We need a stand-alone slip table for horizontal vibration tests, about 25 a year. The customers are test labs that lay their shaker on its side. The table stands on the floor in front of it, and the shaker drives it through a bar. It takes fixtures up to 700 mm square and, with the test article, up to 700 kg. Tests run to 2000 Hz with 25.4 mm of stroke, peak to peak. Tall articles put a reversing overturning moment of 7 kN·m on the table. Shaker force is scarce, so keep everything that moves under 100 kg. The dry table has to stay under 1.3 t for the labs' cranes, and within 1.2 m square. Labs are at 10 to 40 °C and don't want oil on the floor. If the shaker runs away at 0.4 m/s with a full load, the interlock must open before the table hits anything, and the table must survive.

What it has to fit: the driver bar has four 38.1 mm pins in a row at 114.3 mm pitch, and its mid-height is 411 mm above the floor. Fixtures use 3/8-16 screws: one in the centre, four on a 101.6 mm circle, and eight each on 203.2, 304.8 and 406.4 mm. Floor anchors are M16, drilled to suit. The interlock is a 24 V, 40 mA loop on pins 1 and 4 of a 3-pin M8 plug. The labs have an oil supply you may use: ISO VG 32 at 1 bar, 37 degree flare hoses, 1/2-20 for feed and 3/4-16 for return.

We're a steel fabricator with a machine shop. We cut ISO pipe threads but no NPT, and we can't work magnesium.

---

**1. What the table has to withstand**

The largest steady load is the article plus the moving parts. I size for 800 kg of payload, to leave margin over 700, and about 90 kg of moving parts: 890 kg, or 8.7 kN. The 7 kN·m moment reverses at test frequency. If one end of the plate had to be held down mechanically over a 572 mm span, that would be 7 / 0.572 = 12.2 kN, so I use 12.7 kN of lift at one guide. A runaway at 0.4 m/s with 700 kg carries ½ × 790 × 0.4² = 63 J.

**2. Sliding on oil over stone**

Rolling guides have small contacts that would rattle and dent under 2000 Hz. An oil film has no such contacts, it damps, and the labs already have the supply. The plate therefore floats on 0.1 mm of oil over a lapped granite slab, 762 mm square and 127 mm thick. A steel slab would rust wherever the oil is wiped off.

The plate bears on two strips of 302 × 752 mm, so the mean film pressure is 8,730 N / 454,000 mm² = 0.19 bar. Four closed grooves spread the oil, each fed through its own 0.6 mm restrictor. Where one corner sinks, its pressure rises and rights the plate. At ±21 mm of travel the grooves still lie over stone.

**3. Guiding on the centre line only**

Two guides 500 mm apart would fight the plate's expansion. From 20 to 40 °C, aluminium outgrows granite by 500 × 16×10⁻⁶ × 20 = 0.16 mm, more than the 0.1 mm of side play I want. One rail on the centre line leaves the plate free to widen.

The C45 rail fills a recess in the stone. Two PTFE bearings, U-shaped, wrap its 59.9 mm necks from below. Each sits in a 7075 saddle, dowelled and screwed to the plate. The saddle's legs seat on the plate, so the screws don't squeeze the PTFE. A shim under each bearing sets its floor to touch the neck at a film of 0.12 mm. Oil pressure then holds a lightly loaded plate up against its bearings.

The lift bends a neck at its inner root, which is 52 mm wide and has an oil gutter in its top. At full travel the stress is 12,700 N × 101 mm / 11,900 mm³ = 108 MPa, against a static yield of about 305 MPa for normalised C45. Reamed 12 mm holes round off the roots, but the notch effect that remains and the fatigue life must be worked out before release. The neck still bends by about 0.085 mm under that load, nearly a film thickness. The squeeze film must therefore carry most of the reversing moment, with the bearings as backup.

**4. A light plate without magnesium**

Magnesium would weigh about a third less, but we can't work it. Steel would weigh about 245 kg. Aluminium tooling plate, 762 × 895 × 48 mm, weighs 84 kg. Its first lengthwise resonance is 5,090 m/s / (2 × 0.895 m) = 2,840 Hz, above the test range.

The thickness has to hold blind insert holes above the oil ways: holes 27 mm deep leave 6.5 mm over a 7 mm way. Stainless inserts take the fixture screws, because bare aluminium threads would wear. The nose narrows to 444 mm and carries the four driver bores.

**5. A heavy base within the crane's limit**

Solid steel in place of the concrete would bring the table to about 1.7 t. An empty box would leave the deck unsupported over 875 mm. I fill a 10 mm steel shell with concrete between a 50 mm floor plate and a 25 mm deck. The dry table comes to about 1,140 kg. The part that stands still, about 1,050 kg, is only 1.2 times the 890 kg I size for, so twelve M16 screws tie it to the floor. The concrete goes in through the floor plate, upside down.

**6. Keeping the oil in**

The deck is also the sump floor. Walls on a flange form a moat round the stone, and up to the stone's underside, 45 mm above the sump floor, it holds 26 litres. An O-ring, squeezed 24%, seals the flange. Two 2 mm jets feed the guides, and their wells overflow through the ends of the rail, below the rim. The threads in the deck and its bosses are blind. ISO 7 ports take flare fittings for the labs' hoses.

The nose reaches out over the rim, and a full stroke carries its wet underside 25 mm past the stone. Wall and trim end 14 + 5 + 2 = 21 mm from the stone, so oil would drip on the floor, where people could slip. A steel tray welded to the back wall catches it out to 14 + 5 + 42.5 = 61.5 mm, and even between the hard stops the wet underside reaches only 2 × 21 = 42 mm. Two 10 mm holes drain the tray into the moat. They start 315 mm above the floor, clear of the oil at rest: of a 28 litre fill, 2 litres stand in the 0.0435 m² gap round the stone, 46 mm up, at 306 mm. Poured in at 10 °C, that fill would grow by 28 × 0.0007 × 30 = 0.6 litres at 40 °C and rise 14 mm, into the drains, so a cold fill has to be cut to 27.4 litres. The tray's top, at 330 mm, lies 81 mm below the driver bar's mid-height. It clears a bar up to 160 mm high; the brief gives no height.

**7. Ending a runaway in steps**

From mid-stroke:
- 12.7 mm: end of the rated stroke.
- 15 mm: a microswitch opens the interlock.
- 16 mm: a saddle meets a polyurethane buffer.
- 21 mm: the other saddle meets steel.

Two switches with closed contacts in series also report a broken wire. The trip pin is soft polyurethane, so it bends once a lever is home. A rigid pin would break the switch. Stopping 63 J in 5 mm means a mean force of 12.6 kN. A cross key helps pass the blow from rail to stone.

**Making them, 25 a year**
- Floor plate: flame cut. Shell, deck, moat and drip tray: laser cut, with the shell and the tray's rim also bent. Seats and threads are machined after welding and stress relief.
- Bosses and large inserts: turned from bar.
- Granite: cut with diamond tools and lapped. It gets plain holes, no threads.
- Rail: sawn bar, milled, with the necks ground.
- Plate: milled both sides, gun drilled in straight lines, lapped underneath.
- Saddles, bearings and switch housing: milled, with corner radii for the cutters.
- Shims, pointer, spacer, buffers and name plates: cut from sheet.
- Bought: hoist rings, small inserts, restrictors, fittings, switches, socket, clips, O-ring, key, dowels and screws.

**Assembly**
1. Weld the base, machine it, fit the drain plug, pour the concrete and paint.
2. Fit hoist rings and O-ring. Bed the granite in epoxy on nine supports, so that all of them bear.
3. Lower the moat, with its tray welded on, over it and screw it down. The back row of screws goes in from behind, under the tray, where 83 mm are left over them for a key. Fit the pointer.
4. Lay the saddles with their bearings in the wells first, because they wrap the rail from below. Then fit key, rail and buffers, and bolt through the stone.
5. Cement on the rim trim.
6. Fit out the plate, lower it on to the dowels and screw it to the saddles.
7. Wire the switch unit on the bench, set its switches to open 30 mm apart and mount it. Fit the return fitting, fill the sump, float the plate and centre the unit.

**Check against the brief**
- Fixtures 700 mm square: met. The plate is 762 mm wide, and the cemented block for the control accelerometer stands 365 mm from the centre toward the free end. Its near face is at 365 − 9.5 = 355.5 mm, beyond the fixture's edge at 350 mm. At 297 mm the block would limit a flat, centred fixture to 575 mm square.
- 700 kg: met on film pressure. With 800 kg, the fields inside the four grooves alone would carry the load at 8,730 N / (4 × 244 × 218 mm²) = 0.41 bar, and the labs supply 1 bar. The film's height is to be tested.
- 2000 Hz: to be tested. Only the bare plate's lengthwise mode is worked out, at 2,840 Hz.
- 25.4 mm stroke: met, with 32 mm between buffers.
- 7 kN·m reversing: to be tested. I estimate 8.5 kN·m for the squeeze film.
- Moving mass under 100 kg: met, about 89 kg.
- Dry mass under 1.3 t: met, about 1,140 kg. Two of the four 1 t hoist rings can bear that weight, but the centre of mass lies at about ring height, so lift on all four, with near-vertical slings from a spreader.
- 1.2 m square: met, 970 × 1,030 mm at full travel, and 1,068 mm wide with the hoist bails swung out.
- 10 to 40 °C: to be tested, above all the guides' play and the oil flow when cold.
- No oil on the floor: to be tested, with a leak test and in running. The tray reaches 61.5 mm from the stone and the wet underside of the nose 42 mm at most, so what drips there is caught. Fast strokes may still fling oil past the tray, and oil may creep along the nose to the driver bar.
- Runaway: to be tested. Set to 15 mm, the interlock opens only 1 mm before the buffer, which is 2.5 ms at 0.4 m/s, and the soft pin may delay it. Survival must be tested with the shaker coupled, because its moving mass adds to the 63 J.
- Fixture pattern, anchors, hoses and interlock plug: met. Driver bar: met in pitch and height, missed in fit. The bores are drawn at the pins' own 38.1 mm, which leaves no play. Their limits have to be worked out from those of the pins' diameter and pitch, which the buyer must give; the model doesn't have them yet.

**Weak spots**
- Steady off-centre loads are limited to an estimated 3 kN·m in pitch and 1.8 kN·m in roll at full load. The load's centre must stay inside the outer insert circle, which the buyer has yet to confirm for the labs' articles.
- At 1 bar a bare plate is pressed hard against its guides and drags. It should run at about 0.35 bar. This stays open: the feed needs a pressure regulator, which isn't in the model yet.
- Behind one guide well only 13.5 mm of stone remains, so the slab needs care in handling.

design.py (build123d, millimetres) builds the pieces and their assembly, and ends with product, the parts list, where each made piece names the folder of its shop programs. Its other words: bodies: what moves as one, the first standing still; joins: how the copies of a body hold; joints: a tree, each at 0 in the pose drawn; after: joints that move first; flexible: thin and springy; stops: copies that meet at the end of a range; followers: pushed along until they touch; order: each copy with the way it comes from, and how far; show: about six seconds of the product at work; slack: loose by nature, but captive; along: threaded on before the wire is fixed; bends: pressed aside as the other moves; in_place: wound, tied or threaded where it sits; carries: the load of its use; yearly: how many are made in a year; spec: the ratings, loads, sizes and flows of such a product; harnesses: wires and cables with their ends, holds and runs, cut to length; fills: oil, gas, sand, potting or vacuum in a vessel, not drawn; tolerances: datums, sizes and fits that matter, by piece. Part 1 of 2:

FILE: design.py
"""Stand-alone oil-film slip table: a plate slides along y on oiled granite, over a concrete-filled base."""
from math import cos, radians, tan

from build123d import *


FRONT, RIGHT, BACK, LEFT = 0, 90, 180, 270  # on a side, u runs to the right as seen from outside
UP = (Align.CENTER, Align.CENTER, Align.MIN)
DOWN = (Align.CENTER, Align.CENTER, Align.MAX)
SIGNS = (1, -1)

# Threads: major diameter, pitch
UNC_3_8, UNC_5_8, UNF_10 = (9.525, 1.588), (15.875, 2.309), (4.83, 0.794)
RP_1_4, RP_3_8 = (13.16, 1.337), (16.66, 1.337)
M20_FINE, M16_FINE, M10_FINE, M8_FINE, M5 = (20, 1.5), (16, 1.5), (10, 0.75), (8, 1), (5, 0.8)
CLEAR = {3: 3.4, 5: 5.5, 6: 6.6, 8: 9, 10: 11, 16: 17.5}  # clearance holes, ISO 273
M16_BORE = (26, 18)  # counterbore for an ISO 4762 head

# Base
FLOOR, FLOOR_T = 970, 50
ANCHOR_OUT, ANCHOR_IN = 467, 160  # for M16 cap screws into floor anchors
NOTCH_X, NOTCH = 356, 25
FILL_D, AIR_D, AIR_AT = 200, 80, 370  # the concrete is poured and vented through the floor plate
BASE, BASE_R, EDGE_R = 895, 22, 16
SHELL_T, SHELL_H, DECK_T = 10, 140, 25
SUMP, LAND_CUT = 774, 1  # the flange's land is machined round the sump floor
SEAL, SEAL_R, SEAL_W, SEAL_H, CORD = 810, 20, 6.6, 3.8, 5  # face groove, the O-ring squeezed 24%
PAD_D, PAD_H, PAD_AT = 80, 45, 300  # the gap under the granite holds 26 litres of oil
BOSS_SPIGOT, BOSS_TAP, BOSS_DRILL = 40, 28, 34
RING_U, RING_Z = 232, 163
NUT_D, NUT_L, NUT_SPIGOT, NUT_SUNK, NUT_TAP, NUT_DRILL = 34, 25, 24, 1, 22, 27  # ring boss
SPIGOT_PLAY = 0.4
PLUG_AT, PLUG_L, PLUG_RING = (275, 72), 9, 1.5  # drain plug
PIPE_D, PIPE_WALL, PIPE_R, PIPE_SUNK = 26.9, 2.6, 60, 4  # from the sump floor to that plug
DRAIN_AT, DRAIN_HOLE = (PLUG_AT[0], -200), PIPE_D + SPIGOT_PLAY
BASE_LABEL_Z = 122
DECK_Z = FLOOR_T + SHELL_H
SUMP_Z = DECK_Z + DECK_T
LAND_Z = SUMP_Z - LAND_CUT

# Moat
MOAT, MOAT_T, RIM_Z = 800, 5, 372
FLANGE, FLANGE_IN, FLANGE_R = 872, 780, 14
BOLT_OUT, BOLT_PITCH, BOLTS_A_SIDE, BOLT_TAP, BOLT_DRILL = 424, 152.4, 6, 14, 18
TRIM_LEG, TRIM_CROWN, TRIM_DROP, TRIM_GRIP = 2, 3, 10, 0.2
RETURN_AT = (-180, 237)  # the pump draws here, 20 under the running oil level
PORT_PAD = 36  # doubles the wall behind that thread
BLANKS_FRONT = [(103, 237), (184, 237)]  # sealed screws in spare tapped holes
BLANKS_BACK = [(-356, 337), (356, 337)]
TRAY_Z, TRAY_H, TRAY_R = 310, 15, 10  # drip tray under the nose, above the resting oil and well below the driver bar
TRAY_W = (BASE - MOAT) / 2  # no farther out than the base, so that the anchors stay in reach
TRAY_DRAIN, TRAY_DRAIN_U = 10, 375
TRAY_DRAINS = [(s * TRAY_DRAIN_U, TRAY_Z + MOAT_T + TRAY_DRAIN / 2) for s in SIGNS]  # level with the tray's floor
NAME_W, NAME_H, NAME_Z, NAME_EDGE = 160, 70, 297, 5
OVAL_W, OVAL_H, OVAL_R, OVAL_PINS = 64, 38, 13.5, 55
LABEL_T, LABEL_HOLE, LABEL_PIN, LABEL_DRILL = 1, 2.5, 2, 3.5  # blind, so that the moat stays tight
POINTER_U, POINTER_Z, POINTER_PITCH = -279, 350, 25
POINTER_W, POINTER_TOP, POINTER_TIP, POINTER_LAND = 19, 38, 15, 2
POINTER_T, POINTER_FOOT = 5, 35
WALL_Z = LAND_Z + MOAT_T
WALL_H = RIM_Z - WALL_Z
MOAT_IN = MOAT - 2 * MOAT_T

# Granite and guide
STONE, STONE_T, STONE_EDGE = 762, 127, 1.5
RECESS_W, RECESS_H = 158, 40
WELL_L, WELL_H, WELL_R, WELL_PLAY = 152, 76, 10, 0.5  # the bearings run in wells, whose inner walls back the buffers
RAIL_W, RAIL_T = RECESS_W - 0.2, 39.6  # the recess aligns the rail
GUTTER_W, GUTTER_L, GUTTER_H, GUTTER_Y = 24, 150, 3, 268  # spreads a jet's oil over both flanks of a neck
SPILL_D, SPILL_X, SPILL_Z, SPILL_L = 16, 55, 11, 45  # the wells overflow through the rail's ends, under the rim
RAIL_BOLTS, STONE_HOLE = (-170, 0, 170), 20
KEY_W, KEY_H, KEY_L, KEY_Y, KEY_PLAY = 22, 14, 90, 95, 0.2  # DIN 6885 A; passes a stop's blow to the stone
SADDLE_W, SADDLE_L, SADDLE_H, SADDLE_TAP, SADDLE_DRILL = 140, 88, 73, 22, 27
SADDLE_GAP, SADDLE_DEPTH = 64, 42  # way for the rail
SEAT_W, SEAT_L, SEAT_R = 86, 78, 10.5  # the bearing's seat
GROWTH_W, GROWTH_L = 0.1, 0.4  # room in it for the warm PTFE
DOWEL_D, DOWEL_L, DOWEL_OUT, DOWEL_ROOM = 12, 40, 18, 1  # ISO 8734, saddle to plate
DOWEL_M6, DOWEL_F7 = DOWEL_D + 0.015, DOWEL_D + 0.03  # the pin as sold, and its slip fit in the plate
BEARING_H, BEARING_R, BEARING_GAP, BEARING_SINK = 50, 11, 60, 16
BEARING_SUNK = 0.5  # below the top of its saddle
SHIM_T, SHIM_PLAY = 0.5, 1  # its thickness is chosen at assembly, to give the lift
FILM, LIFT, PLAY = 0.1, 0.12, 0.1  # film at full load; film at which the bearings hold the plate down; side play
STROKE, FREE_RUN, TRAVEL = 25.4, 16, 21  # rated, peak to peak; from the middle to a buffer, and to a hard stop
BUFFER_H, BUFFER_T, BUFFER_GAP, BUFFER_FOOT = 71, 20, 52, 80
ROOT_D = 12  # reamed holes round off the roots of the necks, clear of the buffers
BEARING_W, BEARING_L = SEAT_W - GROWTH_W, SEAT_L - GROWTH_L
NECK_W, NECK_L = BEARING_GAP - PLAY, BUFFER_T + FREE_RUN + SADDLE_L + TRAVEL
BEARING_DEPTH = RECESS_H + LIFT - BEARING_SUNK
SEAT_DEPTH = BEARING_SUNK + BEARING_H + SHIM_T
STONE_Z = SUMP_Z + PAD_H
RAIL_Z = STONE_Z + STONE_T - RECESS_H

# Slip plate, from the middle of its working area
PLATE_W, PLATE_L, PLATE_T, PLATE_Y, PLATE_EDGE = 762, 895, 48, 10, 1
NOSE_W, NOSE_CUT = 444, 108
DRIVE_D, DRIVE_PITCH, DRIVE_Y = 38.1, 114.3, 470  # for the 1.5 in pins of the driver bar
GUIDE_Y, GUIDE_SCREWS, GUIDE_BORE = 286, (114.3, 63.5), (21, 18)
CIRCLE_STEP = 50.8  # 3/8-16 UNC inserts on bolt circles of 4, 8, 12 and 16 in
INSERT_D, INSERT_HEAD, INSERT_L, INSERT_SUNK = 30, 3, 22, 0.3
INSERT_RELIEF_D, INSERT_RELIEF, INSERT_CHAMFER = 13.6, 2.5, 1.2
INSERT_SEAT, INSERT_TAP, INSERT_DRILL = 31, 24.6, 27
SPANNER_D, SPANNER_HOLES = 3, [(-11, 0), (11, 0)]  # in each head, for a pin spanner
SMALL_L, SMALL_TAP, SMALL_DRILL = 16.7, 20.5, 24
INLET_X, INLET_Z, INLET_TAP, INLET_DRILL = 20, 11, 13, 16
WAY_D, WAY_ANGLE = 7, 10  # oil ways fan out from the ports
CROSS_D, FLUSH_L, FLUSH_TAP, FLUSH_DRILL = 6, 8, 11, 14  # two cross ways join them, each with a flushing plug
LOOP_X, LOOP_Y, LOOP_W, LOOP_L, LOOP_R = 232, 225, 236, 210, 20  # four closed grooves, at 0.27 bar under full load
GROOVE_W, GROOVE_H = 8, 3
CHOKE_D, CHOKE_L, CHOKE_TAP, CHOKE_DRILL = 0.6, 5, 7.5, 9  # each groove's own restrictor lets the film right a tilt
JET_D = 2  # the rest of the flow goes to the bearings
TICK_W, TICK_L, TICK_H, TICK_Z = 1.2, 14, 0.5, 9  # middle and ends of the stroke, over the pointer
PLATE_LABEL_X = -307
CUBE, CUBE_AT, CUBE_TAP, CUBE_DRILL = 19, (-203, -365), 8, 11  # clear of a 700 mm fixture
PLATE_Z = STONE_Z + STONE_T + FILM
END_Y = -PLATE_W / 2
NOSE_Y = END_Y + PLATE_L
WAY_Y = END_Y + INLET_DRILL / 2  # here a way crosses the axis of its port
WAY_L = (LOOP_Y - WAY_Y) / cos(radians(WAY_ANGLE)) + CROSS_D
CROSS_L = PLATE_W / 2 + INLET_X + (LOOP_Y - WAY_Y) * tan(radians(WAY_ANGLE)) + CROSS_D

# Overtravel switch, from the middle of its window
BOX_U, BOX_Z = 306, 417
BOX_W, BOX_H, BOX_T, BOX_TOP, BOX_WALL, BOX_R = 102, 76, 22, 11, 3, 4.5
BOX_TAB, BOX_WEB, BOX_STEP, BOX_NOTCH = 6, 3.5, -41, 14.5  # the tab lies on the wall, the notch clears the trim
BOX_SCREWS = [(-25.4, -60), (25.4, -60)]
BOX_SET = 6  # slots under the washers let the switches be centred between the hard stops
BOX_VENT, BOX_VENT_D = (0, -23), 4
WINDOW_L, WINDOW_W = 45, 13
SWITCH_X, SWITCH_Y = 29, -16
SWITCH_SET = 3  # slots under the washers let each switch be set to open 15 from the middle
V3_L, V3_H, V3_T, V3_HOLES, V3_HINGE = 27.8, 15.9, 10.3, (22.2, 10.3), (-11.5, 8.2)  # V3 microswitch
LEVER_L, LEVER_TILT = 32, 6.9
SOCKET_AT, SOCKET_HOLE = (BOX_W / 2, -13, -15.5), 10.2  # for the shaker's interlock lead
TRIP_D, TRIP_L, TRIP_UP, TRIP_HOLE, TRIP_IN = 6, 37, 1.5, 6.1, 16
TRIP_AT = (-PLATE_W / 2, -BOX_U - PLATE_Y, BOX_Z + TRIP_UP - PLATE_Z)

# Wiring, inside that housing
LUG_L, LUG_W, LUG_T, LUG_EYE, LUG_HOLE = 5, 4, 0.5, 3.5, 1.6  # the switches' solder lugs
LUG_COM, LUG_NC, LUG_NO = -9, 4.5, -1.5  # common, along the body; normally closed and open, across it
CUP_D, CUP_R, CUP_END, CUP_PINS = 1.4, 1.7, 15, {"1": 240, "3": 120, "4": 0}  # the socket's solder cups and their angles
LEDGE_W, LEDGE_TOP, LEDGE_Z = 26, -15, -13  # level with the switches' backs, it carries the wires past their levers
CLIP_X, CLIP_Y, CLIP_TAP, CLIP_DRILL = 7.5, -18, 8, 10  # two P-clips on it, in blind M4 threads
CLIP_D, CLIP_W, CLIP_T, CLIP_GAP, CLIP_ARM, CLIP_HOLE = 3, 10, 1.2, 0.2, 9.5, 4.4  # the screw shuts the gap, to grip
SLEEVE_L = 42  # oil-proof sleeve, 2.9 across, through both clips and past both levers
WIRE, LOOP_AMPS = "AWG22 PTFE", 0.04  # the shaker's amplifier feeds the loop with 24 V and limits its current
CLIP_R, CLIP_LEGS = CLIP_D / 2 + CLIP_T, 2 * CLIP_T + CLIP_GAP
WIRE_Z = LEDGE_Z - CLIP_R
NC_WAY = [(27.5, 5, -12), (29, 1, -16.5), (28.5, -11, WIRE_Z)]  # beyond the trip pin's reach
COM_WAY = [(44, -24.5, -12), (40, -22, WIRE_Z), (31, -22, WIRE_Z)]  # its bow lets the switch be set
RETURN_WAY = [(29, -15, -17)]  # an S, so that nothing pulls on the cup
FEED_WAY = [(31, -19, WIRE_Z), (32, -28, WIRE_Z), (39, -32, -14), (44, -29, -11)]  # a loop, to lift the switch out


def grid(dx, dy, x=0, y=0):
    return [(x + i * dx / 2, y + j * dy / 2) for i, j in ((-1, -1), (1, -1), (1, 1), (-1, 1))]


def mirrored(half):
    return half + [(-x, y) for x, y in reversed(half)]


def four_sides(us, out):
    return [p for u in us for p in ((u, -out), (out, u), (-u, out), (-out, -u))]


def on_side(side, width, u, z):
    """A place on one side of a square, with its z axis pointing out."""
    return Rot(0, 0, side) * Location((u, -width / 2, z), (90, 0, 0))


def bolt_circle(steps, count):
    return [(p.position.X, p.position.Y) for p in PolarLocations(steps * CIRCLE_STEP, count)]


ANCHORS = four_sides((-ANCHOR_IN, ANCHOR_IN, ANCHOR_OUT), ANCHOR_OUT)
POUR_HOLES = {FILL_D: [(0, 0)], AIR_D: grid(2 * AIR_AT, 2 * AIR_AT)}
BOLTS = four_sides([(i - (BOLTS_A_SIDE - 1) / 2) * BOLT_PITCH for i in range(BOLTS_A_SIDE)], BOLT_OUT)
PADS = [(s * PAD_AT, y) for s in SIGNS for y in (-PAD_AT, 0, PAD_AT)]
BOSSES = [(0, PLATE_Y + y) for y in RAIL_BOLTS]
RINGS = [on_side(side, BASE, s * RING_U, RING_Z) for side in (LEFT, RIGHT) for s in SIGNS]
PLUG = on_side(FRONT, BASE, *PLUG_AT)
NECKS = [(0, PLATE_Y + s * (GUIDE_Y + SADDLE_L / 2 + TRAVEL - NECK_L / 2)) for s in SIGNS]
BUFFERS = [(0, y - s * (NECK_L - BUFFER_T) / 2) for s, (_, y) in zip(SIGNS, NECKS)]
ROOTS = [(k * (BUFFER_GAP + ROOT_D) / 2, y - s * NECK_L / 2) for s, (_, y) in zip(SIGNS, NECKS) for k in SIGNS]
WELLS = [(0, y + s * ((WELL_L - NECK_L) / 2 - WELL_PLAY)) for s, (_, y) in zip(SIGNS, NECKS)]
GUTTERS = [(0, PLATE_Y + s * GUTTER_Y) for s in SIGNS]
SPILLS = [on_side(side, STONE, s * SPILL_X, SPILL_Z) for side in (FRONT, BACK) for s in SIGNS]
DOWELS = [(s * GUIDE_SCREWS[0] / 2, 0) for s in SIGNS]
DOWEL_HOLES = grid(GUIDE_SCREWS[0], 2 * GUIDE_Y)
DRIVE_HOLES = [((i - 1.5) * DRIVE_PITCH, DRIVE_Y) for i in range(4)]
GUIDE_HOLES = [p for s in SIGNS for p in grid(*GUIDE_SCREWS, y=s * GUIDE_Y)]
LARGE_INSERTS = [(0, 0)] + bolt_circle(2, 8) + bolt_circle(4, 8)
SMALL_INSERTS = bolt_circle(1, 4) + bolt_circle(3, 8)
PLATE_OUTLINE = mirrored([(PLATE_W / 2, END_Y), (PLATE_W / 2, NOSE_Y - NOSE_CUT), (NOSE_W / 2, NOSE_Y)])
INLETS = [on_side(FRONT, PLATE_W, s * INLET_X, INLET_Z) for s in SIGNS]
LOOPS = grid(2 * LOOP_X, 2 * LOOP_Y)
CHOKES = grid(2 * LOOP_X - LOOP_W, 2 * LOOP_Y)
FLUSH_PORTS = [on_side(RIGHT, PLATE_W, s * LOOP_Y, INLET_Z) for s in SIGNS]
TICKS = [-POINTER_U - PLATE_Y + i * STROKE / 2 for i in (-1, 0, 1)]
JETS = [(0, s * LOOP_Y) for s in SIGNS]
NAME_PINS = grid(NAME_W - 2 * NAME_EDGE, NAME_H - 2 * NAME_EDGE)
OVAL_HOLES = [(s * OVAL_PINS / 2, 0) for s in SIGNS]
BASE_LABEL = on_side(FRONT, BASE, 0, BASE_LABEL_Z)
PLATE_LABEL = on_side(FRONT, PLATE_W, PLATE_LABEL_X, PLATE_T / 2)
POINTER_HOLES = [(0, 0), (0, -POINTER_PITCH)]
POINTER_SCREWS = [(POINTER_U + u, POINTER_Z + v) for u, v in POINTER_HOLES]
SWITCH_SCREWS = [(s * (SWITCH_X + k * V3_HOLES[1] / 2), SWITCH_Y + k * V3_HOLES[0] / 2) for s in SIGNS for k in SIGNS]
POCKET_W, POCKET_H, POCKET_TOP = BOX_W - 2 * BOX_WALL, BOX_TOP - BOX_STEP - 2 * BOX_WALL, BOX_TOP - BOX_WALL
BAYS = [*[(s * (POCKET_W + LEDGE_W) / 4, (POCKET_W - LEDGE_W) / 2, POCKET_H) for s in SIGNS],  # for the switches: middle, width, height
        (0, LEDGE_W + 4 * BOX_R, POCKET_TOP - LEDGE_TOP)]  # for the trip pin
CLIP_SCREWS = [(s * CLIP_X, CLIP_Y - CLIP_ARM) for s in SIGNS]
WALL_HOLES = {  # diameter: places
    FRONT: {RP_3_8[0]: [RETURN_AT], 5: BLANKS_FRONT},
    RIGHT: {},
    BACK: {5: BLANKS_BACK, TRAY_DRAIN: TRAY_DRAINS},
    LEFT: {5: [(BOX_U + u, BOX_Z + v) for u, v in BOX_SCREWS], CLEAR[5]: POINTER_SCREWS,
           LABEL_PIN: [(u, NAME_Z + v) for u, v in NAME_PINS]},
}


# ---- Base: one weldment; its 6 mm fillet beads are not drawn

def make_floor_plate(drilled=True):
    with BuildPart() as plate:
        with BuildSketch():
            Rectangle(FLOOR, FLOOR)
            for d, places in POUR_HOLES.items():
                with Locations(places):
                    Circle(d / 2, mode=Mode.SUBTRACT)
            with Locations([(s * NOTCH_X, FLOOR / 2) for s in SIGNS]):
                RegularPolygon(NOTCH, 4, mode=Mode.SUBTRACT)
        extrude(amount=FLOOR_T)
        if drilled:
            with Locations([(x, y, FLOOR_T) for x, y in ANCHORS]):
                CounterBoreHole(CLEAR[16] / 2, M16_BORE[0] / 2, M16_BORE[1])
    return plate.part


def make_shell():
    """One strip with four bends, butt-welded in the middle of the right side. z counts from the floor."""
    with BuildPart() as shell:
        with BuildSketch(Plane.XY.offset(FLOOR_T)):
            RectangleRounded(BASE, BASE, BASE_R)
            RectangleRounded(BASE - 2 * SHELL_T, BASE - 2 * SHELL_T, BASE_R - SHELL_T, mode=Mode.SUBTRACT)
        extrude(amount=SHELL_H)
        with Locations(RINGS):
            Hole(NUT_SPIGOT / 2, SHELL_T)
        with Locations(PLUG):
            Hole(M20_FINE[0] / 2, SHELL_T)
        with Locations(BASE_LABEL), Locations(OVAL_HOLES):
            Hole(LABEL_PIN / 2, LABEL_DRILL)
    return shell.part


def make_deck():
    with BuildPart() as deck:
        with BuildSketch():
            RectangleRounded(BASE, BASE, BASE_R)
        extrude(amount=DECK_T - LAND_CUT)
        fillet(deck.edges().group_by(Axis.Z)[-1], EDGE_R)
        with Locations([(x, y, DECK_T - LAND_CUT) for x, y in BOLTS]):
            Hole(8 / 2, BOLT_DRILL)
        with BuildSketch(Plane.XY.offset(DECK_T - LAND_CUT)):
            for w, mode in ((SEAL_W, Mode.ADD), (-SEAL_W, Mode.SUBTRACT)):
                RectangleRounded(SEAL + w, SEAL + w, SEAL_R + w / 2, mode=mode)
        extrude(amount=-SEAL_H, mode=Mode.SUBTRACT)
        Box(SUMP, SUMP, DECK_T, align=UP)
        with Locations(BOSSES):
            Hole(BOSS_SPIGOT / 2)
        with Locations(DRAIN_AT):
            Hole(DRAIN_HOLE / 2)
    return deck.part


def make_drain_pipe(hollow=True):
    """Seal-welded to the shell and into the deck. z counts from the floor."""
    x, z = PLUG_AT
    start = (x, SHELL_T - BASE / 2, z)
    with BuildPart() as pipe:
        with BuildLine() as path:
            FilletPolyline(start, (*DRAIN_AT, z), (*DRAIN_AT, SUMP_Z - PIPE_SUNK), radius=PIPE_R)
        with BuildSketch(Plane(start, z_dir=(0, 1, 0))):
            Circle(PIPE_D / 2)
            if hollow:
                Circle(PIPE_D / 2 - PIPE_WALL, mode=Mode.SUBTRACT)
        sweep(path=path.wire())
    return pipe.part


def make_pad():
    with BuildPart() as pad:
        Cylinder(PAD_D / 2, PAD_H, align=UP)
    return pad.part


def make_rail_boss():
    """A pad with a blind M16 thread, so that no oil reaches the concrete."""
    with BuildPart() as boss:
        Cylinder(PAD_D / 2, PAD_H, align=UP)
        Cylinder((BOSS_SPIGOT - SPIGOT_PLAY) / 2, DECK_T, align=DOWN)
        chamfer(boss.edges().group_by(Axis.Z)[0], 1)
        with Locations((0, 0, PAD_H)):
            Hole(16 / 2, BOSS_DRILL)
    return boss.part


def make_ring_boss():
    """Welded to the inside of the shell, which the hoist ring clamps against its shoulder; blind M12 thread."""
    with BuildPart() as boss:
        with Locations((0, 0, -SHELL_T)):
            Cylinder((NUT_SPIGOT - SPIGOT_PLAY) / 2, SHELL_T - NUT_SUNK, align=UP)
            Cylinder(NUT_D / 2, NUT_L, align=DOWN)
        chamfer(boss.edges().group_by(Axis.Z)[-1], 1)
        Hole(12 / 2, NUT_DRILL)
    return boss.part


def make_ballast():
    # fills the shell
    pipe = make_drain_pipe(hollow=False)
    with BuildPart() as ballast:
        with BuildSketch(Plane.XY.offset(FLOOR_T)):
            RectangleRounded(BASE - 2 * SHELL_T, BASE - 2 * SHELL_T, BASE_R - SHELL_T)
        extrude(amount=SHELL_H)
        for d, places in POUR_HOLES.items():
            with Locations([(x, y, FLOOR_T) for x, y in places]):
                Cylinder(d / 2, FLOOR_T - 5, align=DOWN)
        with Locations(RINGS):
            Hole(NUT_D / 2, SHELL_T + NUT_L)
        add(pipe, mode=Mode.SUBTRACT)
    return ballast.part


# ---- Moat: four walls seal-welded on a flange

def make_flange():
    with BuildPart() as flange:
        with BuildSketch():
            RectangleRounded(FLANGE, FLANGE, FLANGE_R)
            Rectangle(FLANGE_IN, FLANGE_IN, mode=Mode.SUBTRACT)
            with Locations(BOLTS):
                Circle(CLEAR[8] / 2, mode=Mode.SUBTRACT)
        extrude(amount=MOAT_T)
    return flange.part


def make_wall(side, drilled=True):
    with BuildPart() as wall:
        with BuildSketch():
            Rectangle(MOAT if side in (FRONT, BACK) else MOAT_IN, WALL_H, align=(Align.CENTER, Align.MIN))
        extrude(amount=MOAT_T)
        if drilled:
            for d, places in WALL_HOLES[side].items():
                with Locations([(u, z - WALL_Z, MOAT_T) for u, z in places]):
                    Hole(d / 2, LABEL_DRILL if d == LABEL_PIN else MOAT_T)
    return wall.part


def make_port_pad(drilled=True):
    with BuildPart() as pad:
        Box(PORT_PAD, PORT_PAD, MOAT_T, align=UP)
        if drilled:
            Hole(RP_3_8[0] / 2)
    return pad.part


def make_tray_floor():
    """Seal-welded to the back wall from below, so that no bead dams the drains. y counts from the wall."""
    with BuildPart() as floor:
        with BuildSketch():
            RectangleRounded(MOAT, 2 * TRAY_W, TRAY_R)
            Rectangle(MOAT, TRAY_W, align=(Align.CENTER, Align.MAX), mode=Mode.SUBTRACT)
        extrude(amount=MOAT_T)
    return floor.part


def make_tray_rim():
    """One strip with two bends, seal-welded from outside to the tray's floor and the wall."""
    with BuildPart() as rim:
        with BuildSketch():
            RectangleRounded(MOAT, 2 * TRAY_W, TRAY_R)
            RectangleRounded(MOAT_IN, 2 * (TRAY_W - MOAT_T), TRAY_R - MOAT_T, mode=Mode.SUBTRACT)
            Rectangle(MOAT, TRAY_W, align=(Align.CENTER, Align.MAX), mode=Mode.SUBTRACT)
        extrude(amount=TRAY_H)
    return rim.part


def make_trim():
    """Extruded edge trim, mitred and cemented to the wall."""
    half = MOAT_T / 2 + TRIM_LEG
    with BuildPart() as trim:
        with BuildSketch(Plane.YZ) as section:
            with Locations((0, -TRIM_DROP)):
                Rectangle(2 * half, TRIM_DROP + TRIM_CROWN, align=(Align.CENTER, Align.MIN))
                Rectangle(MOAT_T - 2 * TRIM_GRIP, TRIM_DROP, align=(Align.CENTER, Align.MIN), mode=Mode.SUBTRACT)
            fillet(section.vertices().group_by(Axis.Y)[-1], TRIM_CROWN)
        extrude(amount=MOAT, both=True)
        for s in SIGNS:
            split(bisect_by=Plane((s * (MOAT - MOAT_T) / 2, 0, 0), z_dir=(-s, -1, 0)))
    return trim.part


def make_pointer(drilled=True):
    """The origin is its upper screw; M5 threads."""
    half = [(POINTER_W / 2, -POINTER_FOOT), (POINTER_W / 2, POINTER_TOP - POINTER_TIP), (POINTER_LAND / 2, POINTER_TOP)]
    with BuildPart() as pointer:
        with BuildSketch():
            Polygon(*mirrored(half), align=None)
        extrude(amount=POINTER_T)
        if drilled:
            with Locations(POINTER_HOLES):
                Hole(5 / 2)
    return pointer.part


def make_pointer_spacer():
    # holds the pointer clear of the trim
    with BuildPart() as spacer:
        with BuildSketch():
            with Locations((0, -POINTER_PITCH / 2)):
                SlotCenterToCenter(POINTER_PITCH, POINTER_W, rotation=90)
            with Locations(POINTER_HOLES):
                Circle(CLEAR[5] / 2, mode=Mode.SUBTRACT)
        extrude(amount=POINTER_T)
    return spacer.part


def make_name_plate():
    with BuildPart() as plate:
        with BuildSketch():
            RectangleRounded(NAME_W, NAME_H, 2)
            with Locations(NAME_PINS):
                Circle(LABEL_HOLE / 2, mode=Mode.SUBTRACT)
        extrude(amount=LABEL_T)
    return plate.part


def make_oval_plate():
    """A four-arc oval."""
    end, rise = OVAL_W / 2 - OVAL_R, OVAL_H / 2 - OVAL_R
    x, y, _ = Vector(end, 0) + Vector(end, (end**2 - rise**2) / (2 * rise)).normalized() * OVAL_R
    with BuildPart() as plate:
        with BuildSketch():
            with BuildLine():
                for s in SIGNS:
                    ThreePointArc((s * x, -y), (s * OVAL_W / 2, 0), (s * x, y))
                    ThreePointArc((-x, s * y), (0, s * OVAL_H / 2), (x, s * y))
            make_face()
            with Locations(OVAL_HOLES):
                Circle(LABEL_HOLE / 2, mode=Mode.SUBTRACT)
        extrude(amount=LABEL_T)
    return plate.part


# ---- Granite, guide and slip plate

def make_granite():
    with BuildPart() as granite:
        Box(STONE, STONE, STONE_T, align=UP)
        chamfer(granite.edges().group_by(Axis.Z)[-1], STONE_EDGE)
        with BuildSketch(Plane.XY.offset(STONE_T)):
            Rectangle(RECESS_W, STONE)
        extrude(amount=-RECESS_H, mode=Mode.SUBTRACT)
        with BuildSketch(Plane.XY.offset(STONE_T)), Locations(WELLS):
            RectangleRounded(RECESS_W, WELL_L, WELL_R)
        extrude(amount=-WELL_H, mode=Mode.SUBTRACT)
        with BuildSketch(Plane.XY.offset(STONE_T - RECESS_H)), Locations((0, KEY_Y)):
            SlotOverall(KEY_L + KEY_PLAY, KEY_W + KEY_PLAY)
        extrude(amount=-KEY_H / 2, mode=Mode.SUBTRACT)
        with Locations(BOSSES):
            Hole(STONE_HOLE / 2)
    return granite.part


def make_rail():
    """Each neck has grooves for a buffer at its inner shoulder; its outer shoulder is a hard stop."""
    with BuildPart() as rail:
        with BuildSketch():
            Rectangle(RAIL_W, STONE)
            for places, width, length in ((NECKS, NECK_W, NECK_L), (BUFFERS, BUFFER_GAP, BUFFER_T)):
                with Locations(places):
                    Rectangle(RAIL_W, length, mode=Mode.SUBTRACT)
                    Rectangle(width, length)
        extrude(amount=RAIL_T)
        with Locations(ROOTS):
            Hole(ROOT_D / 2)
        with Locations((0, KEY_Y)):
            Box(RAIL_W, KEY_W + KEY_PLAY, KEY_H / 2 + KEY_PLAY, align=UP, mode=Mode.SUBTRACT)
        with BuildSketch(Plane.XY.offset(RAIL_T)), Locations(GUTTERS):
            SlotOverall(GUTTER_L, GUTTER_W, rotation=90)
        extrude(amount=-GUTTER_H, mode=Mode.SUBTRACT)
        with Locations(SPILLS):
            Hole(SPILL_D / 2, SPILL_L)
        with Locations([(x, y, RAIL_T) for x, y in BOSSES]):
            CounterBoreHole(CLEAR[16] / 2, M16_BORE[0] / 2, M16_BORE[1])
    return rail.part


def make_buffer():
    """Polyurethane, 95 Shore A: it stands in the well astride the rail, and takes about 120 J in 5 mm."""
    with BuildPart() as buffer:
        with BuildSketch():
            Polygon(*mirrored([(BUFFER_FOOT / 2, 0), (SADDLE_W / 2, BUFFER_H)]), align=None)
            with Locations((0, WELL_H - RECESS_H)):
                Rectangle(BUFFER_GAP, BUFFER_H, align=(Align.CENTER, Align.MIN), mode=Mode.SUBTRACT)
        extrude(amount=BUFFER_T)
    return buffer.part


def make_saddle():
    """Its legs seat on the plate, so that the screws put no load on the PTFE; its pocket holds the bearing all round."""
    with BuildPart() as saddle:
        Box(SADDLE_W, SADDLE_L, SADDLE_H, align=DOWN)
        Box(SADDLE_GAP, SADDLE_L, SADDLE_DEPTH, align=DOWN, mode=Mode.SUBTRACT)
        with BuildSketch():
            RectangleRounded(SEAT_W, SEAT_L, SEAT_R)
        extrude(amount=-SEAT_DEPTH, mode=Mode.SUBTRACT)
        with Locations(grid(*GUIDE_SCREWS)):
            Hole(10 / 2, SADDLE_DRILL)
        with Locations(DOWELS):
            Hole(DOWEL_D / 2, DOWEL_L - DOWEL_OUT + DOWEL_ROOM)
        Hole(6 / 2)
    return saddle.part


def make_bearing_shim():
    with BuildPart() as shim:
        with BuildSketch():
            RectangleRounded(SEAT_W - SHIM_PLAY, SEAT_L - SHIM_PLAY, BEARING_R)
            Circle(CLEAR[6] / 2, mode=Mode.SUBTRACT)
        extrude(amount=SHIM_T)
    return shim.part


def make_u_bearing():
    with BuildPart() as bearing:
        with BuildSketch():
            RectangleRounded(BEARING_W, BEARING_L, BEARING_R)
        extrude(amount=-BEARING_H)
        Box(BEARING_GAP, BEARING_L, BEARING_DEPTH, align=DOWN, mode=Mode.SUBTRACT)
        with Locations((0, 0, -BEARING_DEPTH)):
            CounterSinkHole(CLEAR[6] / 2, BEARING_SINK / 2, counter_sink_angle=90)
    return bearing.part


def make_slip_plate():
    with BuildPart() as plate:
        with BuildSketch():
            Polygon(*PLATE_OUTLINE, align=None)
        extrude(amount=PLATE_T)
        chamfer(plate.edges().filter_by(Plane.XY), PLATE_EDGE)
        with Locations((0, 0, PLATE_T)):
            with Locations(DRIVE_HOLES):
                Hole(DRIVE_D / 2)
            with Locations(GUIDE_HOLES):
                CounterBoreHole(CLEAR[10] / 2, GUIDE_BORE[0] / 2, GUIDE_BORE[1])
            with Locations(LARGE_INSERTS):
                CounterBoreHole(M16_FINE[0] / 2, INSERT_SEAT / 2, INSERT_HEAD + INSERT_SUNK, INSERT_DRILL)
            with Locations(SMALL_INSERTS):
                Hole(UNC_5_8[0] / 2, SMALL_DRILL)
        with Locations(DOWEL_HOLES):
            Hole(DOWEL_F7 / 2, DOWEL_OUT + DOWEL_ROOM)
        # oil: ports, cross ways, ways, seats of the restrictors, jets, grooves
        with Locations(INLETS):
            Hole(RP_1_4[0] / 2, INLET_DRILL)
        with Locations(FLUSH_PORTS):
            CounterBoreHole(CROSS_D / 2, M8_FINE[0] / 2, FLUSH_DRILL, CROSS_L)
        with Locations([Pos(s * INLET_X, WAY_Y, INLET_Z) * Rot(-90, s * WAY_ANGLE, 0) for s in SIGNS]):
            Cylinder(WAY_D / 2, WAY_L, align=UP, mode=Mode.SUBTRACT)
        with Locations(CHOKES):
            Hole(M5[0] / 2, GROOVE_H + CHOKE_DRILL)
        with Locations(JETS):
            Hole(JET_D / 2, INLET_Z)
        with BuildSketch(), Locations(LOOPS):
            for w, mode in ((GROOVE_W, Mode.ADD), (-GROOVE_W, Mode.SUBTRACT)):
                RectangleRounded(LOOP_W + w, LOOP_L + w, LOOP_R + w / 2, mode=mode)
        extrude(amount=GROOVE_H, mode=Mode.SUBTRACT)
        with BuildSketch(Plane.YZ.offset(-PLATE_W / 2)), Locations([(y, TICK_Z) for y in TICKS]):
            SlotOverall(TICK_L, TICK_W, rotation=90)
        extrude(amount=TICK_H, mode=Mode.SUBTRACT)
        with Locations(PLATE_LABEL), Locations(OVAL_HOLES):
            Hole(LABEL_PIN / 2, LABEL_DRILL)
        with Locations(Location(TRIP_AT, (0, 90, 0))):
            Hole(TRIP_HOLE / 2, TRIP_IN)
    return plate.part


def make_large_insert():
    with BuildPart() as insert:
        Cylinder(INSERT_D / 2, INSERT_HEAD, align=DOWN)
        Cylinder(INSERT_RELIEF_D / 2, INSERT_HEAD + INSERT_RELIEF, align=DOWN)
        with Locations((0, 0, -INSERT_L)):
            Cylinder(M16_FINE[0] / 2, INSERT_L - INSERT_HEAD - INSERT_RELIEF, align=UP)
        chamfer(insert.edges().group_by(Axis.Z)[0], INSERT_CHAMFER)
        Hole(UNC_3_8[0] / 2)
        with Locations(SPANNER_HOLES):
            Hole(SPANNER_D / 2)
    return insert.part


def make_sensor_block():
    """Takes the 10-32 UNF stud of the control accelerometer."""
    with BuildPart() as block:
        Box(CUBE, CUBE, CUBE)
        with Locations(on_side(FRONT, CUBE, 0, 0)):
            Hole(UNF_10[0] / 2, CUBE_DRILL)
    return block.part


def make_trip_pin():
    """Polyurethane rod, 95 Shore A: it works a switch, then bends while the plate runs on into the buffer."""
    with BuildPart() as pin:
        Cylinder(TRIP_D / 2, TRIP_L, align=UP)
    return pin.part


def make_switch_housing():
    top = (Align.CENTER, Align.MAX)
    with BuildPart() as housing:
        with BuildSketch(), Locations((0, BOX_TOP)):
            Rectangle(BOX_W, BOX_H, align=top)
        extrude(amount=-BOX_T)
        for left, height in ((BOX_TAB, BOX_H), (BOX_WEB, BOX_NOTCH)):
            with BuildSketch(Plane.XY.offset(-left)), Locations((0, BOX_STEP)):
                Rectangle(BOX_W, height, align=top)
            extrude(amount=-BOX_T, mode=Mode.SUBTRACT)
        with BuildSketch(Plane.XY.offset(LEDGE_Z)), Locations((0, POCKET_TOP)):
            RectangleRounded(POCKET_W, POCKET_H, BOX_R, align=top)
        extrude(amount=-BOX_T, mode=Mode.SUBTRACT)
        with BuildSketch(Plane.XY.offset(-BOX_WALL)):
            for u, width, height in BAYS:
                with Locations((u, POCKET_TOP)):
                    RectangleRounded(width, height, BOX_R, align=top)
        extrude(amount=-BOX_T, mode=Mode.SUBTRACT)
        with Locations([Location((*p, LEDGE_Z), (180, 0, 0)) for p in CLIP_SCREWS]):
            Hole(4 / 2, CLIP_DRILL)
        with BuildSketch():
            SlotOverall(WINDOW_L, WINDOW_W)
            with Locations(BOX_SCREWS):
                SlotCenterToCenter(BOX_SET, CLEAR[5])
            with Locations(SWITCH_SCREWS):
                SlotCenterToCenter(SWITCH_SET, CLEAR[3])
        extrude(amount=-BOX_TAB, mode=Mode.SUBTRACT)
        with Locations(BOX_VENT):
            Hole(BOX_VENT_D / 2)
        with Locations(Location(SOCKET_AT, (0, 90, 0))):
            Hole(SOCKET_HOLE / 2, BOX_WALL)
    return housing.part


# ---- Bought parts

CAP_HEADS = {5: (8.5, 4), 8: (13, 6), 10: (16, 8), 16: (24, 14)}  # head, key
BUTTON_HEADS = {3: (5.7, 1.65, 2), 4: (7.6, 2.2, 2.5), 5: (9.5, 2.75, 3)}  # head, height, key
WASHERS = {3: (3.2, 7), 4: (4.3, 9), 5: (5.3, 10), 10: (10.5, 20)}  # bore, outside
WASHER_T = {3: 0.5, 4: 0.8, 5: 1, 10: 2}
FLAT_HEAD = 13.44
HOIST_D, HOIST_H, BAIL_BAR, BAIL_L, BAIL_Z = 46, 22, 9.5, 71, 11
LUGS = {"COM": Location((LUG_COM, -V3_H / 2), -90), "NC": Pos(V3_L / 2, LUG_NC), "NO": Pos(V3_L / 2, LUG_NO)}  # x runs out of the body
CUPS = {pin: Rot(0, 0, angle) * Pos(CUP_R, 0, -CUP_END) for pin, angle in CUP_PINS.items()}


def hexagon(flats, z, height):
    with BuildPart() as prism:
        with BuildSketch(Plane.XY.offset(z)):
            RegularPolygon(flats / 2, 6, major_radius=False)
        extrude(amount=height)
    return prism.part


def make_cap_screw(d, length):
    head, key = CAP_HEADS[d]
    with BuildPart() as screw:
        Cylinder(head / 2, d, align=UP)
        chamfer(screw.edges().group_by(Axis.Z)[-1], d / 10)
        Cylinder(d / 2, length, align=DOWN)
        add(hexagon(key, d, -0.55 * d), mode=Mode.SUBTRACT)
    return screw.part


def make_button_screw(d, length):
    head, height, key = BUTTON_HEADS[d]
    with BuildPart() as screw:
        Cylinder(head / 2, height, align=UP)
        fillet(screw.edges().group_by(Axis.Z)[-1], 0.85 * height)
        Cylinder(d / 2, length, align=DOWN)
        add(hexagon(key, height, -0.6 * height), mode=Mode.SUBTRACT)
    return screw.part


def make_flat_screw():
    with BuildPart() as screw:
        Cone(3, FLAT_HEAD / 2, FLAT_HEAD / 2 - 3, align=DOWN)
        Cylinder(3, 20, align=DOWN)
        add(hexagon(4, 0, -2.5), mode=Mode.SUBTRACT)
    return screw.part


def make_nut(d, flats, height):
    with BuildPart() as nut:
        add(hexagon(flats, 0, height))
        Hole(d / 2)
    return nut.part


def make_ring(bore, outside, thickness):
    with BuildPart() as ring:
        Cylinder(outside / 2, thickness, align=UP)
        Hole(bore / 2)
    return ring.part


def make_washer(d):
    return make_ring(*WASHERS[d], WASHER_T[d])


def make_o_ring():
    """Stretched on to the inner wall of its groove; the cord is drawn unsqueezed."""
    room = SEAL_W - CORD
    with BuildSketch() as path:
        RectangleRounded(SEAL - room, SEAL - room, SEAL_R - room / 2)
    with BuildPart() as ring:
        with BuildSketch(Plane.XZ), Locations(((SEAL - room) / 2, 0)):
            Circle(CORD / 2)
        sweep(path=path.wire())
    return ring.part


def make_label_pin():
    with BuildPart() as pin:
        Cylinder(3.5 / 2, 1.2, align=UP)
        fillet(pin.edges().group_by(Axis.Z)[-1], 1.1)
        Cylinder(LABEL_PIN / 2, 4, align=DOWN)
    return pin.part


def make_dowel():
    with BuildPart() as dowel:
        Cylinder(DOWEL_M6 / 2, DOWEL_L, align=DOWN)
        chamfer(dowel.edges().filter_by(GeomType.CIRCLE), 1)
    return dowel.part


def make_key():
    with BuildPart() as key:
        with BuildSketch():
            SlotOverall(KEY_L, KEY_W)
        extrude(amount=KEY_H / 2, both=True)
    return key.part


def make_restrictor():
    # the screen at its tip is not drawn
    with BuildPart() as restrictor:
        Cylinder(7 / 2, 2, align=UP)
        Cylinder(M5[0] / 2, CHOKE_L, align=DOWN)
        add(hexagon(2.5, 2, -3), mode=Mode.SUBTRACT)
        Hole(CHOKE_D / 2)
    return restrictor.part


def make_flushing_plug():
    with BuildPart() as plug:
        Cylinder(M8_FINE[0] / 2, FLUSH_L, align=DOWN)
        add(hexagon(4, 0, -4), mode=Mode.SUBTRACT)
    return plug.part


def make_small_insert():
    with BuildPart() as insert:
        Cylinder(UNC_5_8[0] / 2, SMALL_L, align=DOWN)
        Hole(UNC_3_8[0] / 2)
    return insert.part


def make_plug():
    with BuildPart() as plug:
        Cylinder(M20_FINE[0] / 2, PLUG_L, align=DOWN)
        Cylinder(25 / 2, 4, align=UP)
        add(hexagon(19, 4, 8))
    return plug.part


def make_fitting(d, screwed, bare, flats, length, bore):
    """Straight flare connector, sold with its nut, sleeve and seal."""
    with BuildPart() as fitting:
        with Locations((0, 0, -screwed)):
            Cylinder(d / 2, screwed + length, align=UP)
        chamfer(fitting.edges().group_by(Axis.Z)[-1], 2)
        add(hexagon(flats, bare, 0.33 * length - bare))
        add(hexagon(flats, 0.4 * length, 0.42 * length))
        Hole(bore / 2)
    return fitting.part


def make_hoist_bolt():
    with BuildPart() as bolt:
        Cylinder(12 / 2, 18, align=DOWN)
        Cylinder(HOIST_D / 2 - 2, 2, align=UP)
        Cylinder(10, HOIST_H, align=UP)
        with Locations((0, 0, HOIST_H)):
            Cylinder(14, 4, align=DOWN)
        add(hexagon(10, HOIST_H, -7), mode=Mode.SUBTRACT)
    return bolt.part


def make_hoist_collar():
    with BuildPart() as collar:
        with Locations((0, 0, HOIST_H)):
            Cylinder(HOIST_D / 2, HOIST_H - 2.1, align=DOWN)
            chamfer(collar.edges().group_by(Axis.Z)[-1], 1)
            CounterBoreHole(10.1, 14.2, 4.1)
        with Locations([Location((s * HOIST_D / 2, 0, BAIL_Z), (0, 90, 0)) for s in SIGNS]):
            Hole(BAIL_BAR / 2 + 0.15, 9.2)
    return collar.part


def make_hoist_bail():
    half = [(HOIST_D / 2 - 9, 0), (HOIST_D / 2 + 8, 0), (14, -BAIL_L)]
    with BuildPart() as bail:
        with BuildLine() as path:
            Polyline(mirrored(half))
            fillet(path.vertices().group_by(Axis.Y)[0], 17)
            fillet([v for v in path.vertices() if abs(v.X) > HOIST_D / 2], 6)
        with BuildSketch(Plane.YZ.offset(half[0][0])):
            Circle(BAIL_BAR / 2)
        sweep(path=path.wire())
    return bail.part


def make_switch_body():
    with BuildPart() as body:
        Box(V3_L, V3_H, V3_T)
        fillet(body.edges().filter_by(Axis.Z), 1)
        with Locations([(*V3_HINGE, s * (V3_T / 2 - 1.2)) for s in SIGNS]):
            Box(3, 2.4, 2.4)  # ears for the lever's pin
        with Locations(V3_HINGE):
            Cylinder(0.8, V3_T - 2, mode=Mode.SUBTRACT)
        with Locations([(s * V3_HOLES[0] / 2, -s * V3_HOLES[1] / 2) for s in SIGNS]):
            Hole(3.1 / 2)
        with Locations(Location((6.3, V3_H / 2, 0), (90, 0, 0))):
            Hole(2, 6)  # for the plunger
        with Locations(*LUGS.values()):
            Box(2 * LUG_L, LUG_T, LUG_W)
            with Locations(Location((LUG_EYE, 0, 0), (90, 0, 0))):
                Hole(LUG_HOLE / 2, LUG_T)
    return body.part


def make_switch_lever():
    with BuildPart() as lever:
        with Locations(Location(V3_HINGE, LEVER_TILT)):
            Cylinder(0.7, V3_T - 2.2)
            with Locations((LEVER_L / 2, 0.65)):
                Box(LEVER_L, 0.5, 4.4)
        with Locations(Location((6.3, 10.9, 0), (90, 0, 0))):
            Cylinder(1.5, 4, align=UP)  # sprung plunger
    return lever.part


def make_socket():
    with BuildPart() as socket:
        Cylinder(13 / 2, 3, align=UP)
        Cylinder(M10_FINE[0] / 2, 12, align=DOWN)
        Hole(8 / 2, 4)
        Cylinder(5.4 / 2, 4, align=DOWN)
        with Locations(*CUPS.values()):
            Cylinder(CUP_D / 2, CUP_END, align=UP)
    return socket.part


def make_wire_clip():
    """Drawn closed; the wires run along x through the origin, and the legs lie toward +y."""
    with BuildPart() as clip:
        with BuildSketch(Plane.YZ):
            Circle(CLIP_R)
            with Locations((0, -CLIP_R)):
                Rectangle(CLIP_ARM + CLIP_W / 2, CLIP_LEGS, align=Align.MIN)
            Circle(CLIP_D / 2, mode=Mode.SUBTRACT)
            with Locations((0, -CLIP_D / 2)):
                Rectangle(CLIP_ARM + CLIP_W, CLIP_GAP, align=Align.MIN, mode=Mode.SUBTRACT)
        extrude(amount=CLIP_W / 2, both=True)
        fillet(clip.edges().filter_by(Axis.Z).group_by(Axis.Y)[-1], 0.4 * CLIP_W)
        with Locations((0, CLIP_ARM)):
            Hole(CLIP_HOLE / 2)
    return clip.part


# ---- Places

PLATE = Pos(0, PLATE_Y, PLATE_Z)
PLATE_TOP = PLATE * Pos(0, 0, PLATE_T)
GUIDES = [PLATE * Pos(0, s * GUIDE_Y) for s in SIGNS]
BOX = on_side(LEFT, MOAT + 2 * BOX_TAB, BOX_U, BOX_Z)
SWITCHES = [BOX * Plane((s * SWITCH_X, SWITCH_Y, -BOX_WALL - V3_T / 2), (0, 1, 0), (0, 0, s)).location for s in SIGNS]
BEARINGS = [place * Pos(0, 0, -BEARING_SUNK) for place in GUIDES]
SOCKET = BOX * Location(SOCKET_AT, (0, 90, 0))
CLIPS = [BOX * Location((s * CLIP_X, CLIP_Y, WIRE_Z), (180, 0, 0)) for s in SIGNS]
CLIP_SEATS = [place * Pos(0, CLIP_ARM, CLIP_LEGS - CLIP_R) for place in CLIPS]
RETURN = on_side(FRONT, MOAT, *RETURN_AT)
SPACER = on_side(LEFT, MOAT_IN - 2 * POINTER_T, *POINTER_SCREWS[0])
NAME = on_side(LEFT, MOAT, 0, NAME_Z)
OVALS = [BASE_LABEL, PLATE * PLATE_LABEL]
LABEL_PINS = [NAME * Pos(*p, LABEL_T) for p in NAME_PINS] + [o * Pos(*p, LABEL_T) for o in OVALS for p in OVAL_HOLES]

if __name__ == "__main__":
    pad, rail_boss, ring_boss, trim = make_pad(), make_rail_boss(), make_ring_boss(), make_trim()
    saddle, u_bearing, oval_plate = make_saddle(), make_u_bearing(), make_oval_plate()
    large_insert, small_insert, label_pin = make_large_insert(), make_small_insert(), make_label_pin()
    hoist_bolt, hoist_collar, hoist_bail = make_hoist_bolt(), make_hoist_collar(), make_hoist_bail()
    m8, m10, m16 = make_cap_screw(8, 16), make_cap_screw(10, 50), make_cap_screw(16, 130)
    assembly = Compound(children=[
        Location() * make_floor_plate(),  # Floor plate-1
        Location() * make_shell(),  # Shell-1
        Pos(0, 0, DECK_Z) * make_deck(),  # Deck-1
        *[Pos(x, y, SUMP_Z) * pad for x, y in PADS],  # Pad
        *[Pos(x, y, SUMP_Z) * rail_boss for x, y in BOSSES],  # Rail boss
        *[place * ring_boss for place in RINGS],  # Ring boss
        Location() * make_drain_pipe(),  # Drain pipe-1
        Location() * make_ballast(),  # Ballast-1
        PLUG * make_ring(20.2, 24, PLUG_RING),  # Plug ring-1
        PLUG * Pos(0, 0, PLUG_RING) * make_plug(),  # Base plug-1
        *[place * hoist_bolt for place in RINGS],  # Hoist ring bolt
        *[place * hoist_collar for place in RINGS],  # Hoist ring collar
        *[place * Pos(0, 0, BAIL_Z) * hoist_bail for place in RINGS],  # Hoist ring bail
        Pos(0, 0, LAND_Z - SEAL_H / 2) * make_o_ring(),  # Moat O-ring-1
        Pos(0, 0, LAND_Z) * make_flange(),  # Moat flange-1
        on_side(FRONT, MOAT_IN, 0, WALL_Z) * make_wall(FRONT),  # Front wall-1
        on_side(RIGHT, MOAT_IN, 0, WALL_Z) * make_wall(RIGHT),  # Right wall-1
        on_side(BACK, MOAT_IN, 0, WALL_Z) * make_wall(BACK),  # Back wall-1
        on_side(LEFT, MOAT_IN, 0, WALL_Z) * make_wall(LEFT),  # Left wall-1
        RETURN * Pos(0, 0, -2 * MOAT_T) * make_port_pad(),  # Port pad-1
        Pos(0, MOAT / 2, TRAY_Z) * make_tray_floor(),  # Tray floor-1
        Pos(0, MOAT / 2, TRAY_Z + MOAT_T) * make_tray_rim(),  # Tray rim-1
        *[Pos(x, y, WALL_Z) * m8 for x, y in BOLTS],  # Flange screw
        *[Rot(0, 0, side) * Pos(0, (MOAT_T - MOAT) / 2, RIM_Z) * trim for side in WALL_HOLES],  # Rim trim
        RETURN * make_fitting(RP_3_8[0], 10, 5, 22, 46, 10),  # Return fitting-1
        *[on_side(FRONT, MOAT, *p) * make_button_screw(5, 6) for p in BLANKS_FRONT],  # Front screw
        *[on_side(BACK, MOAT, *p) * make_cap_screw(5, 6) for p in BLANKS_BACK],  # Back screw
        SPACER * make_pointer_spacer(),  # Pointer spacer-1
        SPACER * Pos(0, 0, -POINTER_T) * make_pointer(),  # Pointer-1
        *[on_side(LEFT, MOAT, *p) * make_cap_screw(5, 16) for p in POINTER_SCREWS],  # Pointer screw
        Pos(0, 0, STONE_Z) * make_granite(),  # Granite-1
        Pos(0, KEY_Y, RAIL_Z) * make_key(),  # Rail key-1
        Pos(0, 0, RAIL_Z) * make_rail(),  # Rail-1
        *[Location((x, y + BUFFER_T / 2, STONE_Z + STONE_T - WELL_H), (90, 0, 0)) * make_buffer() for x, y in BUFFERS],  # Buffer

        *[Pos(x, y, RAIL_Z + RAIL_T - M16_BORE[1]) * m16 for x, y in BOSSES],  # Rail screw
        *[place * saddle for place in GUIDES],  # Saddle
        *[place * Pos(*p, DOWEL_OUT) * make_dowel() for place in GUIDES for p in DOWELS],  # Saddle dowel
        *[place * Pos(0, 0, -SEAT_DEPTH) * make_bearing_shim() for place in GUIDES],  # Bearing shim
        *[place * u_bearing for place in BEARINGS],  # U bearing
        *[place * Pos(0, 0, -BEARING_DEPTH - (BEARING_SINK - FLAT_HEAD) / 2) * make_flat_screw() for place in BEARINGS],  # Bearing screw
        PLATE * make_slip_plate(),  # Slip plate-1
        *[PLATE_TOP * Pos(*p, -GUIDE_BORE[1]) * make_washer(10) for p in GUIDE_HOLES],  # Plate washer
        *[PLATE_TOP * Pos(*p, WASHER_T[10] - GUIDE_BORE[1]) * m10 for p in GUIDE_HOLES],  # Plate screw
        *[PLATE * Location((*p, GROOVE_H), (180, 0, 0)) * make_restrictor() for p in CHOKES],  # Restrictor
        *[PLATE * place * make_flushing_plug() for place in FLUSH_PORTS],  # Flushing plug
        *[PLATE_TOP * Pos(x, y, -INSERT_SUNK) * large_insert for x, y in LARGE_INSERTS],  # Large insert
        *[PLATE_TOP * Pos(x, y, -INSERT_SUNK) * small_insert for x, y in SMALL_INSERTS],  # Small insert
        *[PLATE * place * make_fitting(RP_1_4[0], 10, 3, 15.9, 28, 6) for place in INLETS],  # Inlet fitting
        PLATE_TOP * Pos(*CUBE_AT, CUBE / 2) * make_sensor_block(),  # Sensor block-1
        PLATE * Location(TRIP_AT, (0, -90, 0)) * Pos(0, 0, -TRIP_IN) * make_trip_pin(),  # Trip pin-1
        BOX * make_switch_housing(),  # Switch housing-1
        *[BOX * Pos(p) * make_washer(5) for p in BOX_SCREWS],  # Housing washer
        *[BOX * Pos(*p, WASHER_T[5]) * make_cap_screw(5, 12) for p in BOX_SCREWS],  # Housing screw
        *[place * make_switch_body() for place in SWITCHES],  # Microswitch body
        *[place * make_switch_lever() for place in SWITCHES],  # Microswitch lever
        *[BOX * Pos(p) * make_washer(3) for p in SWITCH_SCREWS],  # Switch washer
        *[BOX * Pos(*p, WASHER_T[3]) * make_button_screw(3, 20) for p in SWITCH_SCREWS],  # Switch screw
        *[BOX * Location((*p, -BOX_WALL - V3_T), (180, 0, 0)) * make_nut(3, 5.5, 2.4) for p in SWITCH_SCREWS],  # Switch nut
        SOCKET * make_socket(),  # Interlock socket-1
        SOCKET * Location((0, 0, -BOX_WALL), (180, 0, 0)) * make_nut(M10_FINE[0], 12, 2.5),  # Socket nut-1
        *[place * make_wire_clip() for place in CLIPS],  # Wire clip
        *[place * make_washer(4) for place in CLIP_SEATS],  # Clip washer
        *[place * Pos(0, 0, WASHER_T[4]) * make_button_screw(4, 10) for place in CLIP_SEATS],  # Clip screw
        NAME * make_name_plate(),  # Name plate-1
        *[place * oval_plate for place in OVALS],  # Oval plate
        *[place * label_pin for place in LABEL_PINS],  # Label pin
    ])


# ---- Product

BLUE = "#3a9be8 paint"
ABOVE, BELOW = [0, 0, 1], [0, 0, -1]
OUT = {FRONT: [0, -1, 0], RIGHT: [1, 0, 0], BACK: [0, 1, 0], LEFT: [-1, 0, 0]}
WALLS = ["Front wall-1", "Right wall-1", "Back wall-1", "Left wall-1"]
HOIST = {"bought": "low swivel hoist ring M12, 1 t", "material": "alloy steel", "finish": "blackened steel"}
MICROSWITCH = "lever microswitch V3, sealed IP67, lever 32 mm, solder lugs, 5 A"


def copies(name, last, first=1):
    return [f"{name}-{i}" for i in range(first, last + 1)]


def at(place, *point):
    return list((place * Pos(*point)).position)


def made(name, material, finish, **more):
    return {name: {"folder": name.lower().replace(" ", "_"), "material": material, "finish": finish, **more}}


def thread(male, size, top, bottom, x=0, y=0):
    return {"male": male, "d": size[0], "pitch": size[1], "from": [x, y, top], "to": [x, y, bottom]}


def put(names, way, travel):
    return {"put": names, "from": way, "travel": travel}
